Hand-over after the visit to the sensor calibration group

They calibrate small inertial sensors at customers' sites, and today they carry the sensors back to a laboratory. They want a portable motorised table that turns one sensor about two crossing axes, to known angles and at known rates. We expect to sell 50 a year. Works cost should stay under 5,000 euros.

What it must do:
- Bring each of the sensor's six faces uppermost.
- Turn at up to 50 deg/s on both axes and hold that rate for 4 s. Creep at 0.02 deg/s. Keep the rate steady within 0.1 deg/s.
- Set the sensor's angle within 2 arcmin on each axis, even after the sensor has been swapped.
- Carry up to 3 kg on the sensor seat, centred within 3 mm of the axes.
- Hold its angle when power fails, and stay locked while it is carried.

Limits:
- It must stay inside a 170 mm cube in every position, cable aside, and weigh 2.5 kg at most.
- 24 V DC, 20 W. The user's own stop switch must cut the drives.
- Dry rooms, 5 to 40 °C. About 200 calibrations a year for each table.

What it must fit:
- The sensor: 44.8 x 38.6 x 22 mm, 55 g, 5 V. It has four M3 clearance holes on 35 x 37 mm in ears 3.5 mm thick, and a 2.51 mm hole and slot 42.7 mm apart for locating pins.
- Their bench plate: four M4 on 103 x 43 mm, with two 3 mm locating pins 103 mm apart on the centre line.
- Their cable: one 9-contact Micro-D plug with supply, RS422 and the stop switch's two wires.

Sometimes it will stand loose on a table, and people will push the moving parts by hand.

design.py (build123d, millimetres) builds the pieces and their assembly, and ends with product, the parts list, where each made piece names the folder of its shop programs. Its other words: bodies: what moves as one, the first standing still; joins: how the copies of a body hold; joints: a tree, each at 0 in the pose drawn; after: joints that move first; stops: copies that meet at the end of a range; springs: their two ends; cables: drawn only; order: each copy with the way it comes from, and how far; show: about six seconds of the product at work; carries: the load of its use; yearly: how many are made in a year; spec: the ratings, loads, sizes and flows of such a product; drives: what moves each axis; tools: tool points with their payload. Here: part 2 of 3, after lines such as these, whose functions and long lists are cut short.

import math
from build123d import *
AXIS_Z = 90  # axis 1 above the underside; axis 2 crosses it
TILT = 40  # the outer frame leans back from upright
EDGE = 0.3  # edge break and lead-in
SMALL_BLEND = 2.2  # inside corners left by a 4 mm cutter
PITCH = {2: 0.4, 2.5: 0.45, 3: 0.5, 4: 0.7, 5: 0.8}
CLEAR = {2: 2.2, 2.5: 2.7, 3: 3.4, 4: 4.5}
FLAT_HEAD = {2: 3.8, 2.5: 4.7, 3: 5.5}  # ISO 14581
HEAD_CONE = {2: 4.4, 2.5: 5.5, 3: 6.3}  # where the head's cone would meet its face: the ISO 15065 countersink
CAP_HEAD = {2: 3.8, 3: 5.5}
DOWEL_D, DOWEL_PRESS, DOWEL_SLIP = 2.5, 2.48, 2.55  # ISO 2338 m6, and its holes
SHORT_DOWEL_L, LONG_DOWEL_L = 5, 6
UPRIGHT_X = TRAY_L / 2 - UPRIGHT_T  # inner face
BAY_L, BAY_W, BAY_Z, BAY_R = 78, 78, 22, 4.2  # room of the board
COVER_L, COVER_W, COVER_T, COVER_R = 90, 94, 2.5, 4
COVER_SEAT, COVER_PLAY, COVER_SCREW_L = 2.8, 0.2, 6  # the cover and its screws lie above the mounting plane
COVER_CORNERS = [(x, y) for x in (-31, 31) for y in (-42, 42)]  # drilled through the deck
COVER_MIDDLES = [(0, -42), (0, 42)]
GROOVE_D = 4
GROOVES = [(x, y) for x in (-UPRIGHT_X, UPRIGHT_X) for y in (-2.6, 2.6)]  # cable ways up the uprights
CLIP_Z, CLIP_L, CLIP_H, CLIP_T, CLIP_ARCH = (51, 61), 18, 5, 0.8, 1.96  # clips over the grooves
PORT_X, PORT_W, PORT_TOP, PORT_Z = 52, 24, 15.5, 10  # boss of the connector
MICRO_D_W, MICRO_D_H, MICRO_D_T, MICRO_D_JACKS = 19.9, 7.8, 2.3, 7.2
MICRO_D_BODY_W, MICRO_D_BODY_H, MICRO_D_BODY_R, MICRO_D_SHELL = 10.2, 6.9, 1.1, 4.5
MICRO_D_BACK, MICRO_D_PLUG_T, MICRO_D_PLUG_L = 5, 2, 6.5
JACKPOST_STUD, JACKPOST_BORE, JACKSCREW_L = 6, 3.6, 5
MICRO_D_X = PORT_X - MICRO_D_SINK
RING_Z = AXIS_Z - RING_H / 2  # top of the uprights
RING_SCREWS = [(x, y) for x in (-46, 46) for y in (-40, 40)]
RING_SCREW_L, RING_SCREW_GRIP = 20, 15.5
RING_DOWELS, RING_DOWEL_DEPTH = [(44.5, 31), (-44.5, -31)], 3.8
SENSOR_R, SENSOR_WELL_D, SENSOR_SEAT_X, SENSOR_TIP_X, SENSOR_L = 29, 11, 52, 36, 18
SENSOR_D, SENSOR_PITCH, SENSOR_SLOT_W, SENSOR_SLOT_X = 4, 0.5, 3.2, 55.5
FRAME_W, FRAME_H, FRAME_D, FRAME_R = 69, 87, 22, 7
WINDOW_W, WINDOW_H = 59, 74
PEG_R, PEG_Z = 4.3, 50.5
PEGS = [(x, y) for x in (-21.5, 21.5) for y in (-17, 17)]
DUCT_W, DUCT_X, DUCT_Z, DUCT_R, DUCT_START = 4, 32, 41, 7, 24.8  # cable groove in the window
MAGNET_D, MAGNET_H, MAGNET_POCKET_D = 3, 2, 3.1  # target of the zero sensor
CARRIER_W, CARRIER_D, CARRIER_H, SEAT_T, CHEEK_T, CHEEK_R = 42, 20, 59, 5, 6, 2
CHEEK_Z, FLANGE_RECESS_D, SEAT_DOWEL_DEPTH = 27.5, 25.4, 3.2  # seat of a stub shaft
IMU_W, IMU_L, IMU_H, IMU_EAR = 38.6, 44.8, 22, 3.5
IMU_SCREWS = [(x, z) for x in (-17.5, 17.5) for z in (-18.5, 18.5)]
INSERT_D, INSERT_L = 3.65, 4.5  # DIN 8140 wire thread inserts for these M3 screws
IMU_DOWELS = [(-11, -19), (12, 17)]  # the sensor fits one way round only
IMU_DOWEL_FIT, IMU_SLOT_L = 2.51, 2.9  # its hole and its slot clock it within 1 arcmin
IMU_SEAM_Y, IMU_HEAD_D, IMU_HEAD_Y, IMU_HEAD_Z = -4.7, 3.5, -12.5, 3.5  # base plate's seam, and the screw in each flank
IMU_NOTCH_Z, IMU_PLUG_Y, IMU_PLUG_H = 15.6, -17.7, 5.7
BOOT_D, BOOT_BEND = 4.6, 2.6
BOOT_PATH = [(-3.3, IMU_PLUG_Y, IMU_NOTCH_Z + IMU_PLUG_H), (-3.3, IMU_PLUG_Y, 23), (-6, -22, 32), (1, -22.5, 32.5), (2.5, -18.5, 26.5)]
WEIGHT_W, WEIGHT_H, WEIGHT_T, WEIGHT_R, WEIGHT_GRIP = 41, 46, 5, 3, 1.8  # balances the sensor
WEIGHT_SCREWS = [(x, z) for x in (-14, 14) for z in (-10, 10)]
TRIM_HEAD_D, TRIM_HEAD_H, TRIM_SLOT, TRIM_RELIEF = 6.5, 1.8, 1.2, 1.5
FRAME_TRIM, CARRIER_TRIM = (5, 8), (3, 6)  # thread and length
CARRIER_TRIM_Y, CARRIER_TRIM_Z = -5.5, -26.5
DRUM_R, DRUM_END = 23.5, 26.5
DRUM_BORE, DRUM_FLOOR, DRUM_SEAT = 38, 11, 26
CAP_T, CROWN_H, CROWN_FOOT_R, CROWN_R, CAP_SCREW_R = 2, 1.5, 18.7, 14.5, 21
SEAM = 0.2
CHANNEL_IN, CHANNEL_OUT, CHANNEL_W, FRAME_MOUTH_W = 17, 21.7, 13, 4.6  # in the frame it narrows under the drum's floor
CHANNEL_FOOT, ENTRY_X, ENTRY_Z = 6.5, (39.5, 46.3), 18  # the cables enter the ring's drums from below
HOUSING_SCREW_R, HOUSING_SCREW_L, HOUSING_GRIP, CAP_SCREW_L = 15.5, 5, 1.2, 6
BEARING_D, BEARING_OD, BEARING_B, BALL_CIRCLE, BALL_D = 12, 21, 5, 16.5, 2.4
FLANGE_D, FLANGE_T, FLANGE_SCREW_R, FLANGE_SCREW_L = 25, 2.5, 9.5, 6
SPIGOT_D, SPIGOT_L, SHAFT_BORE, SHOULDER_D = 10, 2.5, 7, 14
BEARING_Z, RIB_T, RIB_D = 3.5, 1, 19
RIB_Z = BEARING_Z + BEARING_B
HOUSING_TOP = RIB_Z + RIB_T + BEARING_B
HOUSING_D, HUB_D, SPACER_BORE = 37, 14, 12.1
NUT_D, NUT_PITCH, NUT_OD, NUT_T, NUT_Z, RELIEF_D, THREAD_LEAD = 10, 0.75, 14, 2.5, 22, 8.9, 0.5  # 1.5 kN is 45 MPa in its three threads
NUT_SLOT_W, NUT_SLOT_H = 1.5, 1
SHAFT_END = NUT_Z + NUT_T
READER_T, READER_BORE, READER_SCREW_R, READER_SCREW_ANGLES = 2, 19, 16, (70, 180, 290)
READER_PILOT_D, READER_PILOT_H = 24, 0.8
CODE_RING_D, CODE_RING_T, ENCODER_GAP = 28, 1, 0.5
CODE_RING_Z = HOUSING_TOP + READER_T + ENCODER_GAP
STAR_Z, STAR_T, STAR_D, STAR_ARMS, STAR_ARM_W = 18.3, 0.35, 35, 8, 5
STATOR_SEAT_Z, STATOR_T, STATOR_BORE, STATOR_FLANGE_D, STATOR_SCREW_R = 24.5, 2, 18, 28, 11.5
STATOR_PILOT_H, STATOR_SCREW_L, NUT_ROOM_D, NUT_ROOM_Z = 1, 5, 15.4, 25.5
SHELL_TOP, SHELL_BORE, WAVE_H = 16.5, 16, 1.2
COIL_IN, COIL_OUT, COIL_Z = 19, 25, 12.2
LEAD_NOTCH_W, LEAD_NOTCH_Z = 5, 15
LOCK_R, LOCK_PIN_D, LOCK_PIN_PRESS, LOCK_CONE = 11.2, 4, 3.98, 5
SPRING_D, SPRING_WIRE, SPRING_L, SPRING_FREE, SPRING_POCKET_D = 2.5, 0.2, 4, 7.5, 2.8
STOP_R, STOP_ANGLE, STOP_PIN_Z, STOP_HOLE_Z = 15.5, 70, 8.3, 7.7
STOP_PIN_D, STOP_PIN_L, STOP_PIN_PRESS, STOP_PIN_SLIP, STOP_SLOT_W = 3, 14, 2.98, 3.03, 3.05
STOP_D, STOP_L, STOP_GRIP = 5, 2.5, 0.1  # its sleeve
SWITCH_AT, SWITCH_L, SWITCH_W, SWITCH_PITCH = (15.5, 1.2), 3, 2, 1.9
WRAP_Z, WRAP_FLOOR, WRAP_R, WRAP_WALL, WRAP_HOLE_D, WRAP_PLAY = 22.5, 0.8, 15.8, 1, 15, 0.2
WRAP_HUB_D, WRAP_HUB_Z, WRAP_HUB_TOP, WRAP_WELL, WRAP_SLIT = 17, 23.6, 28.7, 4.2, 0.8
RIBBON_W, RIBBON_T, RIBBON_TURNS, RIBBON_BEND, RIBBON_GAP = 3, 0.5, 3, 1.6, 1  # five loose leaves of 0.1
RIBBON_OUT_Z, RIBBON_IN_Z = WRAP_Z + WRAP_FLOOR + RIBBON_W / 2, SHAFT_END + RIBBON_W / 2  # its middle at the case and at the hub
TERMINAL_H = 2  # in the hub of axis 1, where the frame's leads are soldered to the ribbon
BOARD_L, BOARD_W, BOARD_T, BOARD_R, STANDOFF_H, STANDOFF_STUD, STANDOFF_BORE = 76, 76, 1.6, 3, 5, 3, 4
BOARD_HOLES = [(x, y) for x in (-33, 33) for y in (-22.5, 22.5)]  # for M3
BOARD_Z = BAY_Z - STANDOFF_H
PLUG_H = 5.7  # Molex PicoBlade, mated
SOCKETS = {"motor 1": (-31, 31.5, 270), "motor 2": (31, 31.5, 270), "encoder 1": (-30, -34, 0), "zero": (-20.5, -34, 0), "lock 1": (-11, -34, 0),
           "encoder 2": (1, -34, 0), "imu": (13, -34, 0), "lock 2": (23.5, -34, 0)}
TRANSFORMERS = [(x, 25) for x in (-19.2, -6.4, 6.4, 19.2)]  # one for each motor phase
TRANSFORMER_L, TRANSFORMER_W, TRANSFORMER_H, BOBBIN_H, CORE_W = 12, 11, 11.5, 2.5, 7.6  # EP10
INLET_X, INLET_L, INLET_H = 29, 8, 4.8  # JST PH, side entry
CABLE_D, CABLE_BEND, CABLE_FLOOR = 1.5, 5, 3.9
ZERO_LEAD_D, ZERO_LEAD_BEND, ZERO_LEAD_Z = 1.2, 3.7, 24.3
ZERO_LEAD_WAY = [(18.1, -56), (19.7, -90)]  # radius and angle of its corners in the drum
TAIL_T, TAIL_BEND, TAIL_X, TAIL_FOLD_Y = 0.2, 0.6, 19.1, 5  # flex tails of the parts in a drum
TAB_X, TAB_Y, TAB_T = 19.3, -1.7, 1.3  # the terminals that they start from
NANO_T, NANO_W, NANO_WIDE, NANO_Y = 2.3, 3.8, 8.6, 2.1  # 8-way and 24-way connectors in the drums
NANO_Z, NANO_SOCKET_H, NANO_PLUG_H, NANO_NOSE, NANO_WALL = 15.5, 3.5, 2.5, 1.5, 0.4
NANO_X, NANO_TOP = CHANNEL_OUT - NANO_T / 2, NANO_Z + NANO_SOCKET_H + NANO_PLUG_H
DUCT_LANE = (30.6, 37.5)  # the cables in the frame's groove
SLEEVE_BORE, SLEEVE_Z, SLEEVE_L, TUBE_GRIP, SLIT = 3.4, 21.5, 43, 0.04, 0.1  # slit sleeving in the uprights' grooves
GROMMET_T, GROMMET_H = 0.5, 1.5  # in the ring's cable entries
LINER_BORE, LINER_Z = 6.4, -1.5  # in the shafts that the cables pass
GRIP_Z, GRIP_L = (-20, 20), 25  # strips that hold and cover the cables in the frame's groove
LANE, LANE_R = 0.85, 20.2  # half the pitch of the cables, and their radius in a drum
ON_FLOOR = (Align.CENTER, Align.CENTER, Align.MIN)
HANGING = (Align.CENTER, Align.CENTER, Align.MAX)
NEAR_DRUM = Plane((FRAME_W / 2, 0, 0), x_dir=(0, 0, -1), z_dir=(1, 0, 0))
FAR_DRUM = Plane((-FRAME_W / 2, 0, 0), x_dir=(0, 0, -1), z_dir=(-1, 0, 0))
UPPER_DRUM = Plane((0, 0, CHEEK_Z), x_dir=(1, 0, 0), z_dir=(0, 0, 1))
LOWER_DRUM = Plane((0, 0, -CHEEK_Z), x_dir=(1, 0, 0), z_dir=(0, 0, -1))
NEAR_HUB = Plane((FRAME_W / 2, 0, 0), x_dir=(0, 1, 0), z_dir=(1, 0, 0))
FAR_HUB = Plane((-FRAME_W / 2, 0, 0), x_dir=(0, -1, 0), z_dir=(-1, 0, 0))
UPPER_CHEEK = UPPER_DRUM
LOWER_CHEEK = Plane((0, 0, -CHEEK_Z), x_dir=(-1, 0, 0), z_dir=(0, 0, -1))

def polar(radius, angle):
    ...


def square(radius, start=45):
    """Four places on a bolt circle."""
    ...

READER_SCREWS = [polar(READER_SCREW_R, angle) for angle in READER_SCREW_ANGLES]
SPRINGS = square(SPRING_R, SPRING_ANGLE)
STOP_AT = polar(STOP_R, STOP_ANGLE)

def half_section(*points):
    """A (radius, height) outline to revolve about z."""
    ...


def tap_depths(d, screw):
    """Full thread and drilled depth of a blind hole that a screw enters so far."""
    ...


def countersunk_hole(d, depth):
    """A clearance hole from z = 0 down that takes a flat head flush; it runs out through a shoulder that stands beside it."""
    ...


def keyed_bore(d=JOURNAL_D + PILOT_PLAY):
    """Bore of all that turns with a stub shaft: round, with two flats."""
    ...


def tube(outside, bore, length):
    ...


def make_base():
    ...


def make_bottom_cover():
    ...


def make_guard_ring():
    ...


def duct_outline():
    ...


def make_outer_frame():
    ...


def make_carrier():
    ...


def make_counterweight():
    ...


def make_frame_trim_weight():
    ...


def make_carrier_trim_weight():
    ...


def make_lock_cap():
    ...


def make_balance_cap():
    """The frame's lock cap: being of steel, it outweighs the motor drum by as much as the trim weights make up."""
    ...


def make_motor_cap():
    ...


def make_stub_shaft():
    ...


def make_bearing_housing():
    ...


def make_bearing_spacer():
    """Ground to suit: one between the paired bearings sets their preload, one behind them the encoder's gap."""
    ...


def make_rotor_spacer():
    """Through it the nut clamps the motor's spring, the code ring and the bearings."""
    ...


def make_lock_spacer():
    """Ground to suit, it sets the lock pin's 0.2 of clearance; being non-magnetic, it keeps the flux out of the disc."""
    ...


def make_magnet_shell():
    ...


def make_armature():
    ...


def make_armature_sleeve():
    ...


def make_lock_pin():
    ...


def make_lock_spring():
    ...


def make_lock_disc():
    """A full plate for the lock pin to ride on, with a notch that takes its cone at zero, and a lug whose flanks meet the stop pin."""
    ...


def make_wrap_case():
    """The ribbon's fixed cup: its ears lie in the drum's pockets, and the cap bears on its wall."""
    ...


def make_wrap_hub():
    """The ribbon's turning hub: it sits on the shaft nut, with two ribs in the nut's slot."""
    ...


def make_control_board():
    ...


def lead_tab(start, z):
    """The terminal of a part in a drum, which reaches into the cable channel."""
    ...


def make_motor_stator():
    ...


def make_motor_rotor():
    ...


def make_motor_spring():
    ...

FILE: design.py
def make_encoder_reader():
    with BuildPart() as reader:
        with Locations((0, 0, HOUSING_TOP)):
            Cylinder(HOUSING_D / 2, READER_T, align=ON_FLOOR)
            Hole(READER_BORE / 2)
            Cylinder(READER_PILOT_D / 2, READER_PILOT_H + SEAM, align=ON_FLOOR, mode=Mode.SUBTRACT)
        with Locations(*[(x, y, HOUSING_TOP + READER_T) for x, y in READER_SCREWS]):
            add(countersunk_hole(2, READER_T), mode=Mode.SUBTRACT)
        add(lead_tab(READER_SCREW_R, LEAD_NOTCH_Z))
    return reader.part


def make_encoder_ring():
    foot, hub, rim, top = HOUSING_TOP + RIB_T, HUB_D / 2, CODE_RING_D / 2, CODE_RING_Z + CODE_RING_T
    with BuildPart() as ring:
        revolve(half_section((0, foot), (hub, foot), (hub, CODE_RING_Z), (rim, CODE_RING_Z), (rim, top), (hub, top), (hub, STAR_Z), (0, STAR_Z)), Axis.Z)
        extrude(keyed_bore(), amount=STAR_Z, mode=Mode.SUBTRACT)
    return ring.part


def make_lock_coil():
    inner, outer, top = COIL_IN / 2 + 0.1, COIL_OUT / 2 - 0.1, LEAD_NOTCH_Z + TAB_T
    with BuildPart() as coil:
        revolve(half_section((inner, COIL_Z), (outer, COIL_Z), (outer, top), (inner, top)), Axis.Z)
        add(lead_tab(outer - 1, LEAD_NOTCH_Z))
    return coil.part


def make_lock_switch():
    with BuildPart() as switch:
        Box(SWITCH_L, SWITCH_W, TAB_T, align=ON_FLOOR)
    return switch.part


def bearing_ring(bore, outside):
    """A ring with its raceway."""
    with BuildPart() as ring:
        with BuildSketch(Plane.XZ) as section:
            with Locations(((bore + outside) / 4, BEARING_B / 2)):
                Rectangle((outside - bore) / 2, BEARING_B)
            chamfer([v for v in section.vertices() if abs(2 * v.X - BALL_CIRCLE) > 2 * BALL_D - 1], EDGE)
            with Locations((BALL_CIRCLE / 2, BEARING_B / 2)):
                Circle(BALL_D / 2 + 0.02, mode=Mode.SUBTRACT)
        revolve(axis=Axis.Z)
    return ring.part


def make_bearing_inner_ring():
    return bearing_ring(BEARING_D, 14.9)


def make_bearing_outer_ring():
    with BuildPart() as ring:
        add(bearing_ring(18.1, BEARING_OD))
        with BuildSketch(Plane.XZ):
            with Locations((BALL_CIRCLE / 2, BEARING_B / 2)):
                Circle(BALL_D / 2)
                Rectangle(BALL_D / 2 + EDGE, 1, align=(Align.MIN, Align.CENTER))
        revolve(axis=Axis.Z)
    return ring.part


def make_wave_spring():
    sheet, wave = 0.25, (WAVE_H - 0.25) / 2
    rims = [Edge.make_spline([(*polar(r, a), wave + wave * math.cos(math.radians(3 * a))) for a in range(0, 360, 10)], periodic=True) for r in (8.9, 10.3)]
    with BuildPart() as spring:
        extrude(Face.make_surface_from_curves(*rims), amount=sheet, dir=(0, 0, 1))
    return spring.part


def make_shaft_nut():
    with BuildPart() as nut:
        Cylinder(NUT_OD / 2, NUT_T, align=ON_FLOOR)
        chamfer(nut.edges().sort_by(Axis.Z)[-1], EDGE)
        Hole(NUT_D / 2)
        with Locations((0, 0, NUT_T)):
            Box(NUT_OD, NUT_SLOT_W, NUT_SLOT_H, align=HANGING, mode=Mode.SUBTRACT)
    return nut.part


def make_stop_sleeve():
    return tube(STOP_D, STOP_PIN_D - STOP_GRIP, STOP_L)


def make_seat_insert():
    return tube(INSERT_D, 3, INSERT_L)


def make_zero_sensor():
    with BuildPart() as sensor:
        Cylinder(SENSOR_D / 2, SENSOR_L, align=ON_FLOOR)
        chamfer(sensor.edges().filter_by(GeomType.CIRCLE), EDGE)
    return sensor.part


def make_sensor_nut():
    with BuildPart() as nut:
        with BuildSketch():
            RegularPolygon(7 / 2, 6, major_radius=False)
            Circle(SENSOR_D / 2, mode=Mode.SUBTRACT)
        extrude(amount=2)
        revolve(half_section((0, 0), (3.5, 0), (4.1, 0.4), (4.1, 1.6), (3.5, 2), (0, 2)), Axis.Z, mode=Mode.INTERSECT)
    return nut.part


def make_zero_magnet():
    with BuildPart() as magnet:
        Cylinder(MAGNET_D / 2, MAGNET_H, align=ON_FLOOR)
    return magnet.part


def make_cable_clip():
    """A self-adhesive saddle that presses the sleeving into both grooves of an upright."""
    span = 2 * (GROOVES[-1][1] + CLIP_ARCH)
    with BuildPart() as clip:
        with BuildSketch(Plane.YZ) as saddle:
            Rectangle(CLIP_L, CLIP_T, align=(Align.CENTER, Align.MIN))
            Rectangle(span + 2 * CLIP_T, CLIP_ARCH + CLIP_T, align=(Align.CENTER, Align.MIN))
            fillet(saddle.vertices().group_by(Axis.Y)[-1], CLIP_T)
            Rectangle(span, CLIP_ARCH, align=(Align.CENTER, Align.MIN), mode=Mode.SUBTRACT)
        extrude(amount=CLIP_H / 2, both=True)
    return clip.part


def make_groove_sleeve():
    with BuildPart() as sleeve:
        add(tube(GROOVE_D, SLEEVE_BORE, SLEEVE_L))
        Box(GROOVE_D, SLIT, SLEEVE_L, align=(Align.MIN, Align.CENTER, Align.MIN), mode=Mode.SUBTRACT)
    return sleeve.part


def make_shaft_liner():
    return tube(SHAFT_BORE + TUBE_GRIP, LINER_BORE, SHAFT_END - EDGE - LINER_Z)


def make_entry_grommet():
    """A slice of soft tube that takes the oval of a cable entry."""
    with BuildPart() as grommet:
        with BuildSketch():
            RectangleRounded(ENTRY_X[1] - ENTRY_X[0], CHANNEL_W, SMALL_BLEND)
            offset(amount=-GROMMET_T, mode=Mode.SUBTRACT)
        extrude(amount=-GROMMET_H)
    return grommet.part


def make_cable_grip():
    """A silicone strip, slit at its back, that is pushed into the frame's groove round the two cables."""
    with BuildPart() as grip:
        with BuildSketch():
            with Locations((WINDOW_W / 2, 0)):
                Rectangle(DUCT_X - WINDOW_W / 2, DUCT_W + TUBE_GRIP, align=(Align.MIN, Align.CENTER))
            with Locations((DUCT_LANE[0], 0)):
                SlotCenterToCenter(2 * LANE, CABLE_D + 0.1, rotation=90, mode=Mode.SUBTRACT)
                Rectangle(DUCT_W, SLIT, align=(Align.MIN, Align.CENTER), mode=Mode.SUBTRACT)
        extrude(amount=GRIP_L / 2, both=True)
    return grip.part


def make_mouth_grommet():
    """A slit grommet, drawn as it sits, that keeps the two cables off the edge where they bend from the frame's groove into a drum."""
    bend_x = LANE_R + CABLE_BEND
    with BuildPart() as grommet:
        extrude(duct_outline(), amount=(DUCT_W + TUBE_GRIP) / 2, both=True)
        with Locations((CHANNEL_OUT, 0, WINDOW_H / 2)):
            Box(bend_x - CHANNEL_OUT, FRAME_D, DUCT_R, align=(Align.MIN, Align.CENTER, Align.MIN), mode=Mode.INTERSECT)
        with BuildSketch(Plane.YZ.offset(bend_x)):
            with Locations((0, DUCT_LANE[1])):
                SlotCenterToCenter(2 * LANE, CABLE_D + 0.1)
        revolve(axis=Axis((bend_x, 0, DUCT_LANE[1] + CABLE_BEND), (0, 1, 0)), mode=Mode.SUBTRACT)
    return grommet.part


def nano_nose(width, grip=0):
    """The nose of a plug in a drum, keyed by one cut corner."""
    with BuildPart() as nose:
        with BuildSketch() as plan:
            Rectangle(NANO_T - 2 * NANO_WALL + grip, width - 2 * NANO_WALL + grip)
            chamfer(plan.vertices().sort_by_distance((NANO_T, width))[0], NANO_WALL)
        extrude(amount=-NANO_NOSE)
    return nose.part


def nano_socket(width):
    with BuildPart() as socket:
        Box(NANO_T, width, NANO_SOCKET_H, align=HANGING)
        add(nano_nose(width), mode=Mode.SUBTRACT)
    return socket.part


def nano_plug(width):
    with BuildPart() as plug:
        Box(NANO_T, width, NANO_PLUG_H, align=ON_FLOOR)
        add(nano_nose(width, TUBE_GRIP))
    return plug.part


def make_ribbon_terminal():
    with BuildPart() as terminal:
        Box(WRAP_WELL - WRAP_PLAY, WRAP_WELL, TERMINAL_H)
    return terminal.part


def sensor_plug_nose(grip=0):
    with BuildPart() as nose:
        with Locations((0, IMU_PLUG_Y, IMU_NOTCH_Z)):
            Box(9.5 + grip, 2.4 + grip, 2.5, align=HANGING)
    return nose.part


def make_inertial_sensor():
    """The payload, in the carrier's coordinates."""
    lug_in, lug_out, shoulder = 9.5, 14.3, 13.3
    with BuildPart() as imu:
        with BuildSketch() as case:
            Rectangle(IMU_W, IMU_H, align=(Align.CENTER, Align.MAX))
            chamfer(case.vertices().group_by(Axis.Y)[0], 2.5)
            Polygon((-lug_in, -IMU_H), (lug_in, -IMU_H), (lug_in - 1, 0.5 - IMU_H), (1 - lug_in, 0.5 - IMU_H), align=None, mode=Mode.SUBTRACT)
        extrude(amount=IMU_L / 2, both=True)
        with BuildSketch(Plane.XZ) as front:
            Rectangle(2 * lug_out, IMU_L)
            Rectangle(IMU_W + 2, 2 * shoulder)
            with Locations((0, IMU_NOTCH_Z)):
                Rectangle(2 * lug_in, IMU_L, align=(Align.CENTER, Align.MIN), mode=Mode.SUBTRACT)
            fillet([v for v in front.vertices() if abs(v.X) < lug_out + 1 and abs(v.Y) < IMU_NOTCH_Z + 1], 2.5)
            fillet([v for v in front.vertices() if abs(v.Y) > IMU_L / 2 - 0.01], 1.2)
        extrude(amount=IMU_H, mode=Mode.INTERSECT)
        with BuildSketch(Plane.XZ.offset(-IMU_SEAM_Y)):  # seam of the base plate
            add(front.sketch_local)
            Rectangle(IMU_W, IMU_L, mode=Mode.INTERSECT)
            offset(amount=-SEAM, mode=Mode.SUBTRACT)
        extrude(amount=SEAM, mode=Mode.SUBTRACT)
        with BuildSketch(*[Plane((s * IMU_W / 2, IMU_HEAD_Y, IMU_HEAD_Z), z_dir=(s, 0, 0)) for s in (-1, 1)]):  # flush screw heads
            Circle(IMU_HEAD_D / 2 + SEAM)
            Circle(IMU_HEAD_D / 2, mode=Mode.SUBTRACT)
            RegularPolygon(IMU_HEAD_D / 4, 6)
        extrude(amount=-2 * EDGE, mode=Mode.SUBTRACT)
        with BuildSketch(Plane.XZ):  # mounting ears
            with Locations(*IMU_SCREWS):
                RectangleRounded(6.8, 7.8, 2)
                Circle(CLEAR[3] / 2, mode=Mode.SUBTRACT)
        extrude(amount=IMU_EAR)
        with BuildSketch(Plane.XZ):  # a hole, and a slot that points at it
            slot, hole = IMU_DOWELS
            with Locations(hole):
                Circle(IMU_DOWEL_FIT / 2)
            with Locations(slot):
                SlotOverall(IMU_SLOT_L, IMU_DOWEL_FIT, rotation=math.degrees(math.atan2(hole[1] - slot[1], hole[0] - slot[0])))
        extrude(amount=IMU_EAR, mode=Mode.SUBTRACT)
        with BuildSketch(Plane.XZ.offset(IMU_H - 1)):  # sunken field with nine studs
            with Locations((0, -6.5)):
                RectangleRounded(13.5, 11, 1)
                with GridLocations(4.2, 2.9, 3, 3):
                    Rectangle(2.4, 1.2, mode=Mode.SUBTRACT)
        extrude(amount=1, mode=Mode.SUBTRACT)
        add(sensor_plug_nose(), mode=Mode.SUBTRACT)
    return imu.part


def make_sensor_plug():
    with BuildPart() as plug:
        with BuildSketch(Plane.XY.offset(IMU_NOTCH_Z)):
            with Locations((0, IMU_PLUG_Y)):
                RectangleRounded(11.5, 4.6, 1.2)
        extrude(amount=IMU_PLUG_H)
        add(sensor_plug_nose(grip=0.04))
    return plug.part


def make_sensor_lead_boot():
    with BuildPart() as boot:
        with BuildLine() as loop:
            FilletPolyline(*BOOT_PATH, radius=BOOT_BEND)
        with BuildSketch(Plane(BOOT_PATH[0])):
            Circle(BOOT_D / 2)
        sweep(path=loop.wire())
    return boot.part


def micro_d_flange(thickness):
    with BuildPart() as flange:
        with BuildSketch():
            RectangleRounded(MICRO_D_W, MICRO_D_H, 2)
            with Locations((-MICRO_D_JACKS, 0), (MICRO_D_JACKS, 0)):
                Circle(CLEAR[2] / 2, mode=Mode.SUBTRACT)
        extrude(amount=thickness)
    return flange.part


def make_micro_d_socket():
    with BuildPart() as socket:
        add(micro_d_flange(MICRO_D_T))
        with BuildSketch():
            RectangleRounded(MICRO_D_BODY_W, MICRO_D_BODY_H, MICRO_D_BODY_R)
        extrude(amount=-MICRO_D_BACK)
        with BuildSketch(Plane.XY.offset(MICRO_D_T)):
            RectangleRounded(MICRO_D_BODY_W, 5.4, 1.5)
            RectangleRounded(8.6, 4, 1, mode=Mode.SUBTRACT)
        extrude(amount=MICRO_D_SHELL)
    return socket.part


def make_micro_d_plug():
    with BuildPart() as plug:
        add(micro_d_flange(MICRO_D_PLUG_T))
        with BuildSketch():
            RectangleRounded(8.5, 3.9, 1)
        extrude(amount=0.3 - MICRO_D_SHELL)
        with BuildSketch():
            RectangleRounded(MICRO_D_BODY_W, MICRO_D_BODY_H, MICRO_D_BODY_R)
        extrude(amount=MICRO_D_PLUG_L)
    return plug.part


def standoff(d, across, height, stud, bore):
    """Hexagon with a stud below and a tapped hole above."""
    with BuildPart() as post:
        with BuildSketch():
            RegularPolygon(across / 2, 6, major_radius=False, rotation=30)
        extrude(amount=height)
        Cylinder(d / 2, stud, align=HANGING)
        with Locations((0, 0, height)):
            Hole(d / 2, bore)
    return post.part


def make_jackpost():
    return standoff(2, 3.2, MICRO_D_SHELL, JACKPOST_STUD, JACKPOST_BORE)


def make_board_standoff():
    return standoff(3, 5.5, STANDOFF_H, STANDOFF_STUD, STANDOFF_BORE)


def board_connector(ways):
    """Molex PicoBlade header with its keyed plug."""
    with BuildPart() as connector:
        Box(1.25 * ways + 1.75, 3.7, 4.7, align=ON_FLOOR)
        Box(1.25 * ways + 0.5, 2.8, PLUG_H, align=ON_FLOOR)
    return connector.part


def make_phase_transformer():
    with BuildPart() as transformer:
        Box(TRANSFORMER_L, TRANSFORMER_W, BOBBIN_H, align=ON_FLOOR)
        Box(TRANSFORMER_L, CORE_W, TRANSFORMER_H, align=ON_FLOOR)
    return transformer.part


def make_inlet_connector():
    with BuildPart() as connector:
        Box(INLET_L, 19.9, INLET_H, align=ON_FLOOR)
    return connector.part


def socket_screw(d, length, head, height, key):
    with BuildPart() as screw:
        revolve(half_section((0, -length), (0.4 * d, -length), (d / 2, 0.1 * d - length), (d / 2, 0), (head / 2, 0), (head / 2, height - 0.1 * d),
                             (head / 2 - 0.1 * d, height), (0, height)), Axis.Z)
        with BuildSketch(Plane.XY.offset(height)):
            RegularPolygon(key / 2, 6, major_radius=False)
        extrude(amount=-0.55 * d, mode=Mode.SUBTRACT)
    return screw.part


def cap_screw(d, length):
    return socket_screw(d, length, CAP_HEAD[d], d, d - 0.5)


def flat_screw(d, length):
    head, cone = FLAT_HEAD[d] / 2, HEAD_CONE[d] / 2
    with BuildPart() as screw:
        revolve(half_section((0, -length), (0.4 * d, -length), (d / 2, 0.1 * d - length), (d / 2, d / 2 - cone), (head, head - cone), (head, 0), (0, 0)), Axis.Z)
        with BuildSketch():
            RegularPolygon(d / 3, 6, major_radius=False)
        extrude(amount=-0.4 * d, mode=Mode.SUBTRACT)
    return screw.part


def dowel(length, d=DOWEL_D):
    with BuildPart() as pin:
        Cylinder(d / 2, length, align=ON_FLOOR)
        chamfer(pin.edges().filter_by(GeomType.CIRCLE), d / 10)
    return pin.part


# Places. Each list of two is axis 1, then axis 2.
RING_AT = Location((0, 0, AXIS_Z))
FRAME_AT = Location((0, 0, AXIS_Z), (-TILT, 0, 0))
BOARD_AT = Location((0, 0, BOARD_Z), (180, 0, 0))
COVER_AT = Location((0, 0, COVER_SEAT - COVER_T), (180, 0, 0))
WEIGHT_AT = FRAME_AT * Location((0, SEAT_T, 0), (-90, 0, 0))
PORT_AT = Plane((MICRO_D_X, 0, PORT_Z), x_dir=(0, 1, 0), z_dir=(1, 0, 0)).location
PLUG_AT = PORT_AT * Pos(0, 0, MICRO_D_T + MICRO_D_SHELL)
MOTOR_DRUMS = [RING_AT * FAR_DRUM.location, FRAME_AT * LOWER_DRUM.location]
LOCK_DRUMS = [RING_AT * NEAR_DRUM.location, FRAME_AT * UPPER_DRUM.location]
MOTOR_SHAFTS = [FRAME_AT * FAR_HUB.location, FRAME_AT * LOWER_CHEEK.location]
LOCK_SHAFTS = [FRAME_AT * NEAR_HUB.location, FRAME_AT * UPPER_CHEEK.location]
CARRIER_TRIMS = [Location((s * CARRIER_W / 2, CARRIER_TRIM_Y, CARRIER_TRIM_Z), (0, s * 90, 0)) for s in (-1, 1)]
BEARING_LEVELS = (BEARING_Z, RIB_Z + RIB_T)
LINKS = ("base", "frame", "carrier")
# Connectors: encoder 1, motor 1, encoder 2, motor 2, lock 2, the outer end of ribbon 2, and its inner end in the hub's well
NANOS = [*[drum * Pos(NANO_X, y, NANO_Z + NANO_SOCKET_H) for drum in (*MOTOR_DRUMS, LOCK_DRUMS[1]) for y in (-NANO_Y, NANO_Y)],
         LOCK_SHAFTS[1] * Location((0, (NANO_T - WRAP_WELL) / 2, SHAFT_END - NANO_WALL), (0, 0, -90))]
WIDE_NANO = LOCK_DRUMS[0] * Pos(NANO_X, 0, NANO_Z + NANO_SOCKET_H)  # the outer end of ribbon 1


def spread(places, points, z, flip=0):
    """Every point of a pattern, at every one of these places."""
    return [place * Location((x, y, z), (flip, 0, 0)) for place in places for x, y in points]


def on_board(*names):
    return [BOARD_AT * Location((SOCKETS[name][0], SOCKETS[name][1], BOARD_T), (0, 0, SOCKETS[name][2])) for name in names]


def point(place, x, y, z):
    return (place * Pos(x, y, z)).position


def heading(place, way=(0, 0, 1)):
    return [round(v, 4) for v in point(place, *way) - place.position]


def rounded_way(corners, bend):
    """(body, point, heading) along (body, point) corners, each rounded to the bend radius."""
    runs = [(b[1] - a[1]).normalized() for a, b in zip(corners, corners[1:])]
    way = [(*corners[0], runs[0])]
    for (body, at), before, after in zip(corners[1:], runs, runs[1:]):
        half = math.radians(before.get_angle(after)) / 2
        if half < 0.01:
            way.append((body, at, after))
            continue
        reach, middle = bend * math.tan(half), at + (after - before).normalized() * bend * (1 / math.cos(half) - 1)
        way += [(body, at - before * reach, before), (body, middle, (before + after).normalized()), (body, at + after * reach, after)]
    return [*way, (*corners[-1], runs[-1])]


def cable_along(way, d, finish):
    return {"d": d, "finish": finish, "through": [[body, [round(v, 3) for v in at], [round(v, 3) for v in ahead]] for body, at, ahead in way]}


def cable(*corners, d=CABLE_D, bend=CABLE_BEND, finish="black plastic"):
    return cable_along(rounded_way(corners, bend), d, finish)


def on(body, place, *points):
    return [(body, point(place, *at)) for at in points]


def up_from_board(socket, side, lane, low=CABLE_FLOOR):
    """From a plug on the board, along the bottom of the tray and up a groove into the ring's drum on that side. Lanes count across the channel."""
    plug, hand = point(on_board(socket)[0], 0, 0, PLUG_H), math.copysign(1, lane)
    x, y = polar(LANE + 0.05, {1: -60, 3: 180, 5: 60}[abs(lane)])  # three cables share a sleeve
    x, y, spread_y = side * (UPRIGHT_X + x), hand * (GROOVES[-1][1] + y), hand * (4 + abs(lane))
    corners = [plug, (plug.X, plug.Y, low), (side * 31, spread_y, low), (side * 42, spread_y, low), (x, y, BAY_Z - 2), (x, y, AXIS_Z - LANE_R)]
    return [("base", Vector(at)) for at in corners]


def frame_lead(y, z):
    """From the inner end of ribbon 1, through the hollow shaft and along the frame's groove to a socket in the drum on the side of z."""
    lane, end = math.copysign(DUCT_LANE[1], z), math.copysign(CHEEK_Z + NANO_Z, z)
    return cable(*on("frame", FRAME_AT, (FRAME_W / 2 + RIBBON_IN_Z - TERMINAL_H / 2, y, z), (DUCT_LANE[0], y, z), (DUCT_LANE[0], y, lane), (LANE_R, y, lane), (LANE_R, y, end)))


def sensor_lead():
    """From its socket in the upper hollow shaft, and under the carrier's cheek to the sensor."""
    y, (last, end) = (NANO_T - WRAP_WELL) / 2, map(Vector, BOOT_PATH[-2:])
    return cable(*on("carrier", NANOS[-1], (0, 0, -NANO_SOCKET_H)), *on("carrier", FRAME_AT, (0, y, 21), end + (end - last).normalized() * 5, end))


def zero_lead():
    """Over the other cables in the tray, round the outside of the cable wrap, and out through the ring's slot."""
    lane, end = -6 * LANE, SENSOR_TIP_X + SENSOR_L - FRAME_W / 2
    level = [(x, y, ZERO_LEAD_Z) for x, y in ((LANE_R, lane), *[polar(*corner) for corner in ZERO_LEAD_WAY], (0, -SENSOR_R))]
    return cable(*up_from_board("zero", 1, -5, CABLE_FLOOR + CABLE_D), *on("base", LOCK_DRUMS[0], (LANE_R, lane, NANO_Z - 1), *level, (0, -SENSOR_R, end)),
                 d=ZERO_LEAD_D, bend=ZERO_LEAD_BEND)


def short_tail(body, drum):
    """From the terminal of a reader or a coil, up the face of its connector, to which it is stuck, and into the plug."""
    top = NANO_TOP + 2 * TAIL_BEND
    return cable(*on(body, drum, (TAIL_X, TAB_Y, LEAD_NOTCH_Z + TAB_T), (TAIL_X, TAB_Y, top), (NANO_X, TAB_Y, top), (NANO_X, TAB_Y, NANO_TOP)), d=TAIL_T, bend=TAIL_BEND, finish=FLEX)

def switch_lead(i, side):
    """From a lock's Hall switch to the coil's terminal, whose four wires serve both."""
    (x, y), z = SWITCH_AT, LEAD_NOTCH_Z + TAB_T / 2
    return cable(*on(LINKS[i], LOCK_DRUMS[i], *[(x + side * SWITCH_PITCH / 2, end, z) for end in (y - SWITCH_W / 2, TAB_Y + CABLE_D / 2)]), d=TAIL_T, finish=FLEX)


def stator_tail(i):
    """Folded in the channel, so that the cap lifts 20 before its plug is drawn."""
    low, middle, high = (STATOR_SEAT_Z - TAB_T + EDGE + k * TAB_T for k in range(3))
    folds = [(TAB_Y, low), (NANO_Y, low), (NANO_Y, middle), (-TAIL_FOLD_Y, middle), (-TAIL_FOLD_Y, high), (NANO_Y + TAB_T, high), (NANO_Y + TAB_T, NANO_TOP)]
    return cable(*on(LINKS[i], MOTOR_DRUMS[i], (TAB_X, TAB_Y, low), *[(NANO_X, y, z) for y, z in folds]), d=TAIL_T, bend=TAIL_BEND, finish=FLEX)


def ribbon(i, plug_y, angle):
    """From its plug, through the slit of the case, and in a spiral to the well of the hub; angle is that of the axis from zero."""
    drum, outer, inner, sweep = LOCK_DRUMS[i], WRAP_R - RIBBON_GAP, WRAP_HUB_D / 2 + RIBBON_GAP, 360 * RIBBON_TURNS + 90 - angle
    steps = round(sweep / 30)
    coil = [(LINKS[i + (share > 0.5)], point(drum, *polar(outer + (inner - outer) * share, -sweep * share), RIBBON_OUT_Z + (RIBBON_IN_Z - RIBBON_OUT_Z) * share))
            for share in (k / steps for k in range(steps + 1))]
    start = rounded_way([*on(LINKS[i], drum, (NANO_X, plug_y, NANO_TOP), (NANO_X, 0, RIBBON_OUT_Z)), *coil[:2]], RIBBON_BEND)
    end = rounded_way([*coil[-2:], *on(LINKS[i + 1], LOCK_SHAFTS[i], (0, -WRAP_WELL / 2, RIBBON_IN_Z))], RIBBON_BEND)
    turns = [(*here, (after[1] - before[1]).normalized()) for before, here, after in zip(coil, coil[1:], coil[2:])]
    return cable_along(start[:-1] + turns + end[1:], RIBBON_T, FLEX)


def copies(name, index, each=1):
    """The copies of a piece in the joint or drum of that index."""
    return [f"{name}-{index * each + k + 1}" for k in range(each)]


def put(names, way, travel=40):
    return {"put": names, "from": way, "travel": travel}


def motor_end(i):
    """Fixed and turning copies of the motor drum of axis i + 1."""
    fixed = [("Paired bearing outer ring", 2), ("Bearing housing", 1), ("Housing screw", 4), ("Encoder reader", 1), ("Reader screw", 3), ("Motor stator", 1),
             ("Stator screw", 4), ("Motor cap", 1), ("Cap screw", 4), ("Drum socket", 2), ("Drum plug", 2)]
    turning = [("Paired bearing inner ring", 2), ("Bearing spacer", 2), ("Encoder ring", 1), ("Motor spring", 1), ("Motor rotor", 1), ("Rotor spacer", 1)]
    return [c for name, n in fixed for c in copies(name, i, n)], [c for name, n in turning for c in copies(name, i, n)] + stub(i)


def lock_end(i):
    """Fixed, turning and sliding copies of the lock drum of axis i + 1."""
    fixed = [c for name in ("Floating bearing outer ring", "Wave spring", "Magnet shell", "Lock coil", "Lock switch", "Stop pin", "Stop sleeve", "Wrap case") for c in copies(name, i)]
    turning = [c for name in ("Floating bearing inner ring", "Lock spacer", "Lock disc", "Shaft liner", "Wrap hub") for c in copies(name, i)]
    return (fixed + copies("Lock spring", i, 4) + copies("Housing screw", i + 2, 4) + [LOCK_CAPS[i]] + copies("Cap screw", i + 2, 4), turning + stub(i + 2),
            copies("Armature", i) + copies("Armature sleeve", i) + copies("Lock pin", i))


def stub(i):
    return copies("Stub shaft", i) + copies("Shaft dowel", i) + copies("Shaft screw", i, 4) + copies("Shaft nut", i)


def joint_groups(i):
    """What is built aside for one axis."""
    out, back, n = heading(LOCK_DRUMS[i]), heading(LOCK_DRUMS[i], (0, 0, -1)), i + 1
    return [{"group": f"magnet {n}", "steps": [{"put": copies("Magnet shell", i)}, *[put(copies(name, i), out) for name in ("Stop pin", "Lock coil", "Lock switch")]]},
            {"group": f"armature {n}", "steps": [{"put": copies("Armature", i)}, put(copies("Armature sleeve", i), back), put(copies("Lock pin", i), out)]},
            {"group": f"rotor {n}", "steps": [{"put": copies("Motor spring", i)}, put(copies("Motor rotor", i), heading(MOTOR_DRUMS[i]))]},
            {"group": f"motor cap {n}", "steps": [{"put": copies("Motor cap", i)}, put(copies("Motor stator", i), heading(MOTOR_DRUMS[i], (0, 0, -1))),
                                                  put(copies("Stator screw", i, 4), heading(MOTOR_DRUMS[i], (0, 0, -1)))]}]


def joint_steps(i):
    """One axis, built from outside through its two drums, which stay open."""
    n, steps = i + 1, []
    for k, place in ((i, MOTOR_DRUMS[i]), (i + 2, LOCK_DRUMS[i])):
        steps += [put(names, heading(place)) for names in (copies("Stub shaft", k), copies("Shaft dowel", k), copies("Shaft screw", k, 4))]
    first, second = zip(copies("Paired bearing inner ring", i, 2), copies("Paired bearing outer ring", i, 2))
    between, behind = ([name] for name in copies("Bearing spacer", i, 2))
    motor = [list(first), between, copies("Bearing housing", i), copies("Housing screw", i, 4), list(second), copies("Encoder reader", i), copies("Reader screw", i, 3),
             behind, copies("Encoder ring", i), [f"@rotor {n}"], copies("Rotor spacer", i), copies("Shaft nut", i)]
    lock = [copies("Floating bearing inner ring", i) + copies("Floating bearing outer ring", i), copies("Lock spacer", i), copies("Wave spring", i), [f"@magnet {n}"],
            copies("Housing screw", i + 2, 4), copies("Lock spring", i, 4), [f"@armature {n}"], copies("Stop sleeve", i), copies("Lock disc", i), copies("Shaft nut", i + 2),
            copies("Shaft liner", i)]
    return steps + [put(names, heading(MOTOR_DRUMS[i])) for names in motor] + [put(names, heading(LOCK_DRUMS[i])) for names in lock]


def wiring_steps(i):
    """The leads of one axis are drawn in with their sockets and plugged, and its drums are shut."""
    motor = [copies("Drum socket", i, 2), copies("Drum plug", i, 2), [f"@motor cap {i + 1}"], copies("Cap screw", i, 4)]
    plugged = [copies("Drum socket", 2, 2), copies("Drum plug", 2, 2)] if i else [["Ribbon socket-1"], ["Ribbon plug-1"]]
    lock = [*plugged, copies("Wrap case", i), [f"@hub {i + 1}"], [LOCK_CAPS[i]], copies("Cap screw", i + 2, 4)]
    return [put(names, heading(MOTOR_DRUMS[i])) for names in motor] + [put(names, heading(LOCK_DRUMS[i])) for names in lock]


def joint_joins(i):
    n = i + 1
    return [[f"Motor rotor-{n}", f"Motor spring-{n}", "glue"], [f"Lock coil-{n}", f"Magnet shell-{n}", "glue"], [f"Lock switch-{n}", f"Magnet shell-{n}", "glue"],
            [f"Lock pin-{n}", f"Armature-{n}", "press"], [f"Armature sleeve-{n}", f"Armature-{n}", "press"],
            [f"Stop pin-{n}", f"Magnet shell-{n}", "press"], [f"Stop sleeve-{n}", f"Stop pin-{n}", "press"],
            [f"Shaft liner-{n}", f"Stub shaft-{n + 2}", "press"], [f"Entry grommet-{n}", "Guard ring-1", "glue"],
            *[[f"Shaft dowel-{k}", ("Outer frame-1", "Carrier-1")[i], "press"] for k in (n, n + 2)]]


def thread(male, d, start, end, pitch=None):
    """A thread along z, or between two points."""
    start, end = ((0, 0, v) if isinstance(v, (int, float)) else tuple(v) for v in (start, end))
    return {"male": male, "d": d, "pitch": pitch or PITCH[d], "from": start, "to": end}


def made(folder, material, finish, *threads):
    return {"folder": folder, "material": material, "finish": finish, **({"threads": list(threads)} if threads else {})}


def bought(name, material, finish, grams, *threads, **words):
    return {"bought": name, "material": material, "finish": finish, "grams": grams, **({"threads": list(threads)} if threads else {}), **words}


def bought_flat_screw(d, length, grams):
    return bought(f"ISO 14581 countersunk screw M{d} x {length}, A2", STAINLESS, "stainless steel", grams, thread(True, d, (d - HEAD_CONE[d]) / 2, -length))


if __name__ == "__main__":
    shaft, nut, inner_ring, outer_ring = make_stub_shaft(), make_shaft_nut(), make_bearing_inner_ring(), make_bearing_outer_ring()
    housing, spacer, reader, code_ring = make_bearing_housing(), make_bearing_spacer(), make_encoder_reader(), make_encoder_ring()
    star, rotor, rotor_spacer, stator, motor_cap = make_motor_spring(), make_motor_rotor(), make_rotor_spacer(), make_motor_stator(), make_motor_cap()
    shell, coil, switch, spring, wave = make_magnet_shell(), make_lock_coil(), make_lock_switch(), make_lock_spring(), make_wave_spring()
    armature, lock_pin, sleeve, disc = make_armature(), make_lock_pin(), make_stop_sleeve(), make_lock_disc()
    guide, lock_spacer, stop_pin, wrap_case, wrap_hub = make_armature_sleeve(), make_lock_spacer(), dowel(STOP_PIN_L, STOP_PIN_D), make_wrap_case(), make_wrap_hub()
    drum_socket, drum_plug, transformer, insert = nano_socket(NANO_W), nano_plug(NANO_W), make_phase_transformer(), make_seat_insert()
    sleeving, liner, grommet, grip, mouth = make_groove_sleeve(), make_shaft_liner(), make_entry_grommet(), make_cable_grip(), make_mouth_grommet()
    frame_trim, carrier_trim, post, jackpost, clip = make_frame_trim_weight(), make_carrier_trim_weight(), make_board_standoff(), make_jackpost(), make_cable_clip()
    short_dowel, long_dowel, jackscrew = dowel(SHORT_DOWEL_L), dowel(LONG_DOWEL_L), socket_screw(2, JACKSCREW_L, 3.6, 5.7, 1.5)
    m2x5_flat, m2x6_flat, m25x6_flat, m3x6_flat = flat_screw(2, STATOR_SCREW_L), flat_screw(2, CAP_SCREW_L), flat_screw(2.5, FLANGE_SCREW_L), flat_screw(3, COVER_SCREW_L)
    m2x5, m3x5, m3x6, m3x8, m3x20 = cap_screw(2, HOUSING_SCREW_L), cap_screw(3, 5), cap_screw(3, 6), cap_screw(3, 8), cap_screw(3, RING_SCREW_L)
    connector = {ways: board_connector(ways) for ways in range(3, 8)}
    shafts, drums, centre, jacks = MOTOR_SHAFTS + LOCK_SHAFTS, MOTOR_DRUMS + LOCK_DRUMS, [(0, 0)], [(-MICRO_D_JACKS, 0), (MICRO_D_JACKS, 0)]
    seat = FRAME_AT * Rot(90, 0, 0)
    assembly = Compound(children=[
        Location((0, 0, 0)) * make_base(),  # Base-1
        RING_AT * make_guard_ring(),  # Guard ring-1
        FRAME_AT * make_outer_frame(),  # Outer frame-1
        FRAME_AT * make_carrier(),  # Carrier-1
        *[at * m3x20 for at in spread([Location()], RING_SCREWS, RING_Z + RING_SCREW_GRIP)],  # Ring screw
        *[at * long_dowel for at in spread([Location()], RING_DOWELS, RING_Z - LONG_DOWEL_L / 2)],  # Ring dowel
        *[at * shaft for at in shafts],  # Stub shaft
        *[at * short_dowel for at in spread(shafts, [(FLANGE_SCREW_R, 0)], FLANGE_T - SHORT_DOWEL_L)],  # Shaft dowel
        *[at * m25x6_flat for at in spread(shafts, square(FLANGE_SCREW_R), FLANGE_T)],  # Shaft screw
        *[at * nut for at in spread(shafts, centre, NUT_Z)],  # Shaft nut
        *[at * Pos(0, 0, z) * inner_ring for at in MOTOR_SHAFTS for z in BEARING_LEVELS],  # Paired bearing inner ring
        *[at * Pos(0, 0, z) * outer_ring for at in MOTOR_DRUMS for z in BEARING_LEVELS],  # Paired bearing outer ring
        *[at * Pos(0, 0, z) * spacer for at in MOTOR_SHAFTS for z in (RIB_Z, HOUSING_TOP)],  # Bearing spacer
        *[at * housing for at in MOTOR_DRUMS],  # Bearing housing
        *[at * m2x5 for at in spread(drums, square(HOUSING_SCREW_R), DRUM_FLOOR + HOUSING_GRIP)],  # Housing screw
        *[at * reader for at in MOTOR_DRUMS],  # Encoder reader
        *[at * m2x5_flat for at in spread(MOTOR_DRUMS, READER_SCREWS, HOUSING_TOP + READER_T)],  # Reader screw
        *[at * code_ring for at in MOTOR_SHAFTS],  # Encoder ring
        *[at * star for at in MOTOR_SHAFTS],  # Motor spring
        *[at * rotor for at in MOTOR_SHAFTS],  # Motor rotor
        *[at * rotor_spacer for at in spread(MOTOR_SHAFTS, centre, STAR_Z + STAR_T)],  # Rotor spacer
        *[at * stator for at in MOTOR_DRUMS],  # Motor stator
        *[at * m2x5_flat for at in spread(MOTOR_DRUMS, square(STATOR_SCREW_R), STATOR_SEAT_Z - STATOR_T, 180)],  # Stator screw
        *[at * motor_cap for at in MOTOR_DRUMS],  # Motor cap
        *[at * inner_ring for at in spread(LOCK_SHAFTS, centre, BEARING_Z)],  # Floating bearing inner ring
        *[at * outer_ring for at in spread(LOCK_DRUMS, centre, BEARING_Z)],  # Floating bearing outer ring
        *[at * wave for at in spread(LOCK_DRUMS, centre, RIB_Z)],  # Wave spring
        *[at * shell for at in LOCK_DRUMS],  # Magnet shell
        *[at * coil for at in LOCK_DRUMS],  # Lock coil
        *[at * switch for at in spread(LOCK_DRUMS, [SWITCH_AT], LEAD_NOTCH_Z)],  # Lock switch
        *[at * spring for at in spread(LOCK_DRUMS, SPRINGS, SHELL_TOP - SPRING_L)],  # Lock spring
        *[at * armature for at in spread(LOCK_DRUMS, centre, SHELL_TOP)],  # Armature
        *[at * guide for at in LOCK_DRUMS],  # Armature sleeve
        *[at * lock_pin for at in spread(LOCK_DRUMS, [(0, LOCK_R)], 0)],  # Lock pin
        *[at * stop_pin for at in spread(LOCK_DRUMS, [STOP_AT], STOP_PIN_Z)],  # Stop pin
        *[at * sleeve for at in spread(LOCK_DRUMS, [STOP_AT], STOP_PIN_Z + STOP_PIN_L - STOP_L)],  # Stop sleeve
        *[at * lock_spacer for at in spread(LOCK_SHAFTS, centre, RIB_Z)],  # Lock spacer
        *[at * disc for at in LOCK_SHAFTS],  # Lock disc
        *[at * wrap_case for at in LOCK_DRUMS],  # Wrap case
        *[at * wrap_hub for at in LOCK_SHAFTS],  # Wrap hub
        *[at * drum_socket for at in NANOS],  # Drum socket
        *[at * drum_plug for at in NANOS],  # Drum plug
        WIDE_NANO * nano_socket(NANO_WIDE),  # Ribbon socket-1
        WIDE_NANO * nano_plug(NANO_WIDE),  # Ribbon plug-1
        LOCK_SHAFTS[0] * Pos(0, 0, RIBBON_IN_Z) * make_ribbon_terminal(),  # Ribbon terminal-1
        LOCK_DRUMS[0] * make_lock_cap(),  # Lock cap-1
        LOCK_DRUMS[1] * make_balance_cap(),  # Balance cap-1
        *[at * m2x6_flat for at in spread(drums, square(CAP_SCREW_R), DRUM_END + CAP_T)],  # Cap screw
        Location((SENSOR_TIP_X, -SENSOR_R, AXIS_Z), (0, 90, 0)) * make_zero_sensor(),  # Zero sensor-1
        Location((SENSOR_SEAT_X, -SENSOR_R, AXIS_Z), (0, 90, 0)) * make_sensor_nut(),  # Sensor nut-1
        FRAME_AT * Location((FRAME_W / 2 - MAGNET_H, 0, -SENSOR_R), (0, 90, 0)) * make_zero_magnet(),  # Zero magnet-1
        *[at * frame_trim for at in spread([FRAME_AT], PEGS, -PEG_Z, 180)],  # Frame trim weight
        *[FRAME_AT * at * carrier_trim for at in CARRIER_TRIMS],  # Carrier trim weight
        WEIGHT_AT * make_counterweight(),  # Counterweight-1
        *[at * m3x6 for at in spread([WEIGHT_AT], WEIGHT_SCREWS, WEIGHT_GRIP)],  # Counterweight screw
        *[at * long_dowel for at in spread([seat], IMU_DOWELS, -LONG_DOWEL_L / 2 - 0.5)],  # Seat dowel
        *[at * insert for at in spread([seat], IMU_SCREWS, -(SEAT_T + INSERT_L) / 2)],  # Seat insert
        FRAME_AT * make_inertial_sensor(),  # Inertial sensor-1
        *[at * m3x8 for at in spread([seat], IMU_SCREWS, IMU_EAR)],  # Seat screw
        FRAME_AT * make_sensor_plug(),  # Sensor plug-1
        FRAME_AT * make_sensor_lead_boot(),  # Sensor lead boot-1
        *[at * sleeving for at in spread([Location()], GROOVES, SLEEVE_Z)],  # Groove sleeve
        *[RING_AT * Pos(s * sum(ENTRY_X) / 2, 0, -CHANNEL_OUT) * grommet for s in (-1, 1)],  # Entry grommet
        *[at * liner for at in spread(LOCK_SHAFTS, centre, LINER_Z)],  # Shaft liner
        *[FRAME_AT * Pos(0, 0, z) * grip for z in GRIP_Z],  # Cable grip
        *[FRAME_AT * Rot(turn, 0, 0) * mouth for turn in (0, 180)],  # Mouth grommet
        *[Location((s * UPRIGHT_X, 0, z), (0, -s * 90, 0)) * clip for s in (-1, 1) for z in CLIP_Z],  # Cable clip
        *[at * post for at in spread([Location()], BOARD_HOLES, BAY_Z, 180)],  # Board standoff
        BOARD_AT * make_control_board(),  # Control board-1
        *[at * m3x5 for at in spread([BOARD_AT], BOARD_HOLES, BOARD_T)],  # Board screw
        *[at * transformer for at in spread([BOARD_AT], TRANSFORMERS, BOARD_T)],  # Phase transformer
        *[at * connector[5] for at in on_board("motor 1", "motor 2")],  # Motor connector
        *[at * connector[6] for at in on_board("encoder 1", "encoder 2")],  # Encoder connector
        *[at * connector[4] for at in on_board("lock 1", "lock 2")],  # Lock connector
        *[at * connector[3] for at in on_board("zero")],  # Zero connector
        *[at * connector[7] for at in on_board("imu")],  # Payload connector
        BOARD_AT * Pos(INLET_X, 0, BOARD_T) * make_inlet_connector(),  # Inlet connector-1
        PORT_AT * make_micro_d_socket(),  # Micro-D socket-1
        *[at * jackpost for at in spread([PORT_AT], jacks, MICRO_D_T)],  # Jackpost
        PLUG_AT * make_micro_d_plug(),  # Micro-D plug-1
        *[at * jackscrew for at in spread([PLUG_AT], jacks, MICRO_D_PLUG_T)],  # Jackscrew
        COVER_AT * make_bottom_cover(),  # Bottom cover-1
        *[at * m3x6_flat for at in spread([COVER_AT], COVER_CORNERS + COVER_MIDDLES, 0)],  # Cover screw
    ])


ALUMINIUM, STAINLESS, MAGNET_STEEL, ANODISED = "aluminium 7075-T6", "stainless steel 303", "free-cutting steel 11SMnPb30", "#1b1c1f anodised aluminium"
FLEX = "#b9741c plastic"
MOTOR = "frameless ring ultrasonic motor 36.5 x 6, 0.1 N m, 0.2 N m peak, 110 V 40 kHz 5 W, 3.8 nF a phase, 60 N preload"
PAIRED = "angular-contact ball bearing 71801 P5, 12 x 21 x 5"
SENSOR_LEAD = "Nano-D connector plug, 15 contacts, with moulded boot and leads"
GRIPS = copies("Cable grip", 0, 2) + copies("Mouth grommet", 0, 2)
LOCK_CAPS = ("Lock cap-1", "Balance cap-1")
SOLDERED = [*copies("Motor connector", 0, 2), *copies("Encoder connector", 0, 2), *copies("Lock connector", 0, 2), "Zero connector-1", "Payload connector-1",
            "Inlet connector-1", *copies("Phase transformer", 0, 4)]
UP, DOWN, RIGHT, LEFT = [0, 0, 1], [0, 0, -1], [1, 0, 0], [-1, 0, 0]
FRONT, BACK, AXIS_2 = heading(FRAME_AT, (0, -1, 0)), heading(FRAME_AT, (0, 1, 0)), heading(FRAME_AT)
LEAD_X = MICRO_D_X + MICRO_D_T + MICRO_D_SHELL + MICRO_D_PLUG_L

product = {
    "name": "Two-axis gimbal rotation table",
    "yearly": 50,
    "pieces": {
        # Steel keeps the thin uprights stiff and the table steady when it stands loose; zinc under the paint guards the masked faces
        "Base": made("base", "steel C45", "#18181a gloss paint"),
        "Guard ring": made("guard_ring", ALUMINIUM, ANODISED),
        "Outer frame": made("outer_frame", ALUMINIUM, ANODISED, *[thread(False, FRAME_TRIM[0], (x, y, -PEG_Z), (x, y, tap_depths(*FRAME_TRIM)[0] - PEG_Z)) for x, y in PEGS]),
        "Carrier": made("carrier", ALUMINIUM, ANODISED, *[thread(False, CARRIER_TRIM[0], at.position, point(at, 0, 0, -tap_depths(*CARRIER_TRIM)[0])) for at in CARRIER_TRIMS]),
        "Motor cap": made("motor_cap", ALUMINIUM, ANODISED),
        "Lock cap": made("lock_cap", ALUMINIUM, ANODISED),
        "Balance cap": made("balance_cap", STAINLESS, "blackened steel"),
        "Bottom cover": made("bottom_cover", "aluminium 5052-H32", ANODISED),
        "Stub shaft": made("stub_shaft", STAINLESS, "stainless steel", thread(True, NUT_D, NUT_Z, SHAFT_END, NUT_PITCH)),
        "Bearing housing": made("bearing_housing", STAINLESS, "stainless steel"),
        "Bearing spacer": made("bearing_spacer", STAINLESS, "stainless steel"),
        "Lock spacer": made("lock_spacer", STAINLESS, "stainless steel"),
        "Rotor spacer": made("rotor_spacer", STAINLESS, "stainless steel"),
        "Magnet shell": made("magnet_shell", MAGNET_STEEL, "nickel"),
        "Armature": made("armature", MAGNET_STEEL, "nickel"),
        "Armature sleeve": made("armature_sleeve", "phosphor bronze", "bronze"),
        "Lock pin": made("lock_pin", "tool steel O1", "ground steel"),
        "Lock disc": made("lock_disc", "case-hardening steel 16MnCr5", "blackened steel"),
        "Lock spring": made("lock_spring", "stainless steel 304", "stainless steel"),
        "Wrap case": made("wrap_case", "PA12", "grey plastic"),
        "Wrap hub": made("wrap_hub", "PA12", "grey plastic"),
        "Frame trim weight": made("frame_trim_weight", "brass C360", "brass", thread(True, FRAME_TRIM[0], -TRIM_RELIEF, -FRAME_TRIM[1])),
        "Carrier trim weight": made("carrier_trim_weight", "brass C360", "brass", thread(True, CARRIER_TRIM[0], -TRIM_RELIEF, -CARRIER_TRIM[1])),
        "Counterweight": made("counterweight", "brass C360", "brass"),
        "Control board": made("control_board", "FR4", "green"),
        "Motor stator": bought(MOTOR, "phosphor bronze", "bronze", 17),
        "Motor rotor": bought(MOTOR, "aluminium", "aluminium", 3.7),
        "Motor spring": bought("star preload spring 35 x 0.35, sold with the rotor, free height 0.95, 100 N/mm, 60 N when flat", "stainless spring steel 301", "stainless steel", 1.3),
        "Encoder reader": bought("absolute ring encoder reader 37 on its carrier, 20 bit, BiSS, 5 V 0.4 W", "aluminium", "green", 4),
        "Encoder ring": bought("absolute encoder code ring 28, bore 12", "stainless steel", "stainless steel", 5),
        "Lock coil": bought("solenoid coil 25 x 19 x 4, 24 ohm, 1 W continuous, 24 V for 50 ms to pull", "copper, potted", "copper", 5),
        "Lock switch": bought("Hall switch 3 x 2, biased, 5 V", "epoxy", "black plastic", 0.02),
        "Zero sensor": bought("Hall proximity sensor M4 x 0.5 x 18, 5 V", "stainless steel", "stainless steel", 1.2, thread(True, SENSOR_D, 0, SENSOR_L, SENSOR_PITCH)),
        "Sensor nut": {"bought": "ISO4035 M4x0.5", "finish": "stainless steel"},
        "Zero magnet": {"bought": "MAGNET 3x2"},
        "Paired bearing inner ring": bought(PAIRED, "bearing steel", "ground steel", 2),
        "Paired bearing outer ring": bought(PAIRED, "bearing steel", "ground steel", 4.3),
        "Floating bearing inner ring": {"bought": "BEARING 6801"},
        "Floating bearing outer ring": {"bought": "BEARING 6801"},
        "Wave spring": bought("wave spring washer for bearing 6801, 20.6 x 17.8 x 0.25, free height 2, 20 N", "spring steel", "bright steel", 0.17, flexible=True),
        "Shaft nut": bought("slotted round nut M10x0.75, 14 wide, 2.5 thick", STAINLESS, "stainless steel", 1.4, thread(False, NUT_D, 0, NUT_T, NUT_PITCH)),
        "Stop pin": bought("ISO 8734 hardened dowel pin 3 x 14", "bearing steel", "ground steel", 0.76),
        "Stop sleeve": bought("polyurethane tube 5 x 3, 2.5 long", "TPU", "#d9a520 plastic", 0.05),
        **{name: {"bought": "ISO2338 2.5x6"} for name in ("Ring dowel", "Seat dowel")},
        "Shaft dowel": {"bought": "ISO2338 2.5x5"},
        "Ring screw": {"bought": "ISO4762 M3x20", "finish": "blackened steel"},
        "Housing screw": {"bought": "ISO4762 M2x5"},
        "Counterweight screw": {"bought": "ISO4762 M3x6"},
        "Seat screw": {"bought": "ISO4762 M3x8", "finish": "blackened steel"},
        "Seat insert": bought("DIN 8140 wire thread insert M3 x 4.5", "stainless steel 304", "stainless steel", 0.1,
                              thread(True, INSERT_D, 0, INSERT_L, PITCH[3]), thread(False, 3, 0, INSERT_L)),
        "Board screw": {"bought": "ISO4762 M3x5"},
        "Shaft screw": bought_flat_screw(2.5, FLANGE_SCREW_L, 0.26),
        **{name: bought_flat_screw(2, STATOR_SCREW_L, 0.14) for name in ("Reader screw", "Stator screw")},
        "Cap screw": bought_flat_screw(2, CAP_SCREW_L, 0.16),
        "Cover screw": bought_flat_screw(3, COVER_SCREW_L, 0.4),
        "Groove sleeve": bought("slit PVC sleeving 4 x 3.4, 43 long", "PVC", "black plastic", 0.2),
        "Entry grommet": bought("grommet of silicone tube 11 x 10, 1.5 long", "silicone", "black rubber", 0.03),
        "Shaft liner": bought("liner bush of PTFE tube 7 x 6.4, 26 long", "PTFE", "white plastic", 0.4),
        "Cable grip": bought("slit silicone cable strip 4 x 2.5, 25 long", "silicone", "black rubber", 0.15),
        "Mouth grommet": bought("slit silicone cable grommet, 4 wide", "silicone", "black rubber", 0.05),
        **{f"{use} {half}": bought(f"polarised nano connector {half}, {ways} contacts in two rows at 0.635, 1 A 250 V", "LCP", "black plastic", grams)
           for use, ways, grams in (("Drum", 8, 0.06), ("Ribbon", 24, 0.15)) for half in ("socket", "plug")},
        "Ribbon terminal": bought("solder terminal block 4.2 x 4 x 2, 24 pads, sold on the flex ribbon", "FR4 and copper", "green", 0.07),
        "Phase transformer": bought("EP10 step-up transformer 1:5, 40 kHz 3 VA, secondary tunable about 4.2 mH, 1.5 kV isolation", "ferrite and copper", "#3a3a3c plastic", 4),
        "Cable clip": bought("self-adhesive cable clip, saddle 18 x 5", "nylon", "black plastic", 0.1),
        "Board standoff": bought("male-female hexagon standoff M3 x 5 + 3, 5.5 across flats, brass", "brass", "brass", 1,
                                 thread(True, 3, 0, -STANDOFF_STUD), thread(False, 3, STANDOFF_H, STANDOFF_H - STANDOFF_BORE)),
        "Motor connector": bought("Hirose DF13 connector, 5-way header with plug, 1 A 150 V", "nylon", "#efe8d8 plastic", 0.3),
        **{f"{use} connector": bought(f"Molex PicoBlade connector, {ways}-way header with plug, 1 A 125 V", "nylon", "#efe8d8 plastic", 0.3)
           for use, ways in (("Encoder", 6), ("Lock", 4), ("Zero", 3), ("Payload", 7))},
        "Inlet connector": bought("JST PH connector, 9-way side-entry header with plug, 2 A", "nylon", "white plastic", 1),
        "Micro-D socket": bought("Micro-D connector socket, 9 contacts, 3 A, with leads", "aluminium", "nickel", 2),
        "Micro-D plug": bought("Micro-D connector plug, 9 contacts, 3 A, with leads", "aluminium", "nickel", 2),
        "Jackpost": bought("Micro-D jackpost M2, 3.2 across flats", STAINLESS, "nickel", 0.35, thread(True, 2, 0, -JACKPOST_STUD),
                           thread(False, 2, MICRO_D_SHELL, MICRO_D_SHELL - JACKPOST_BORE)),
        "Jackscrew": bought("Micro-D jackscrew M2 x 5", STAINLESS, "nickel", 0.5, thread(True, 2, 0, -JACKSCREW_L)),
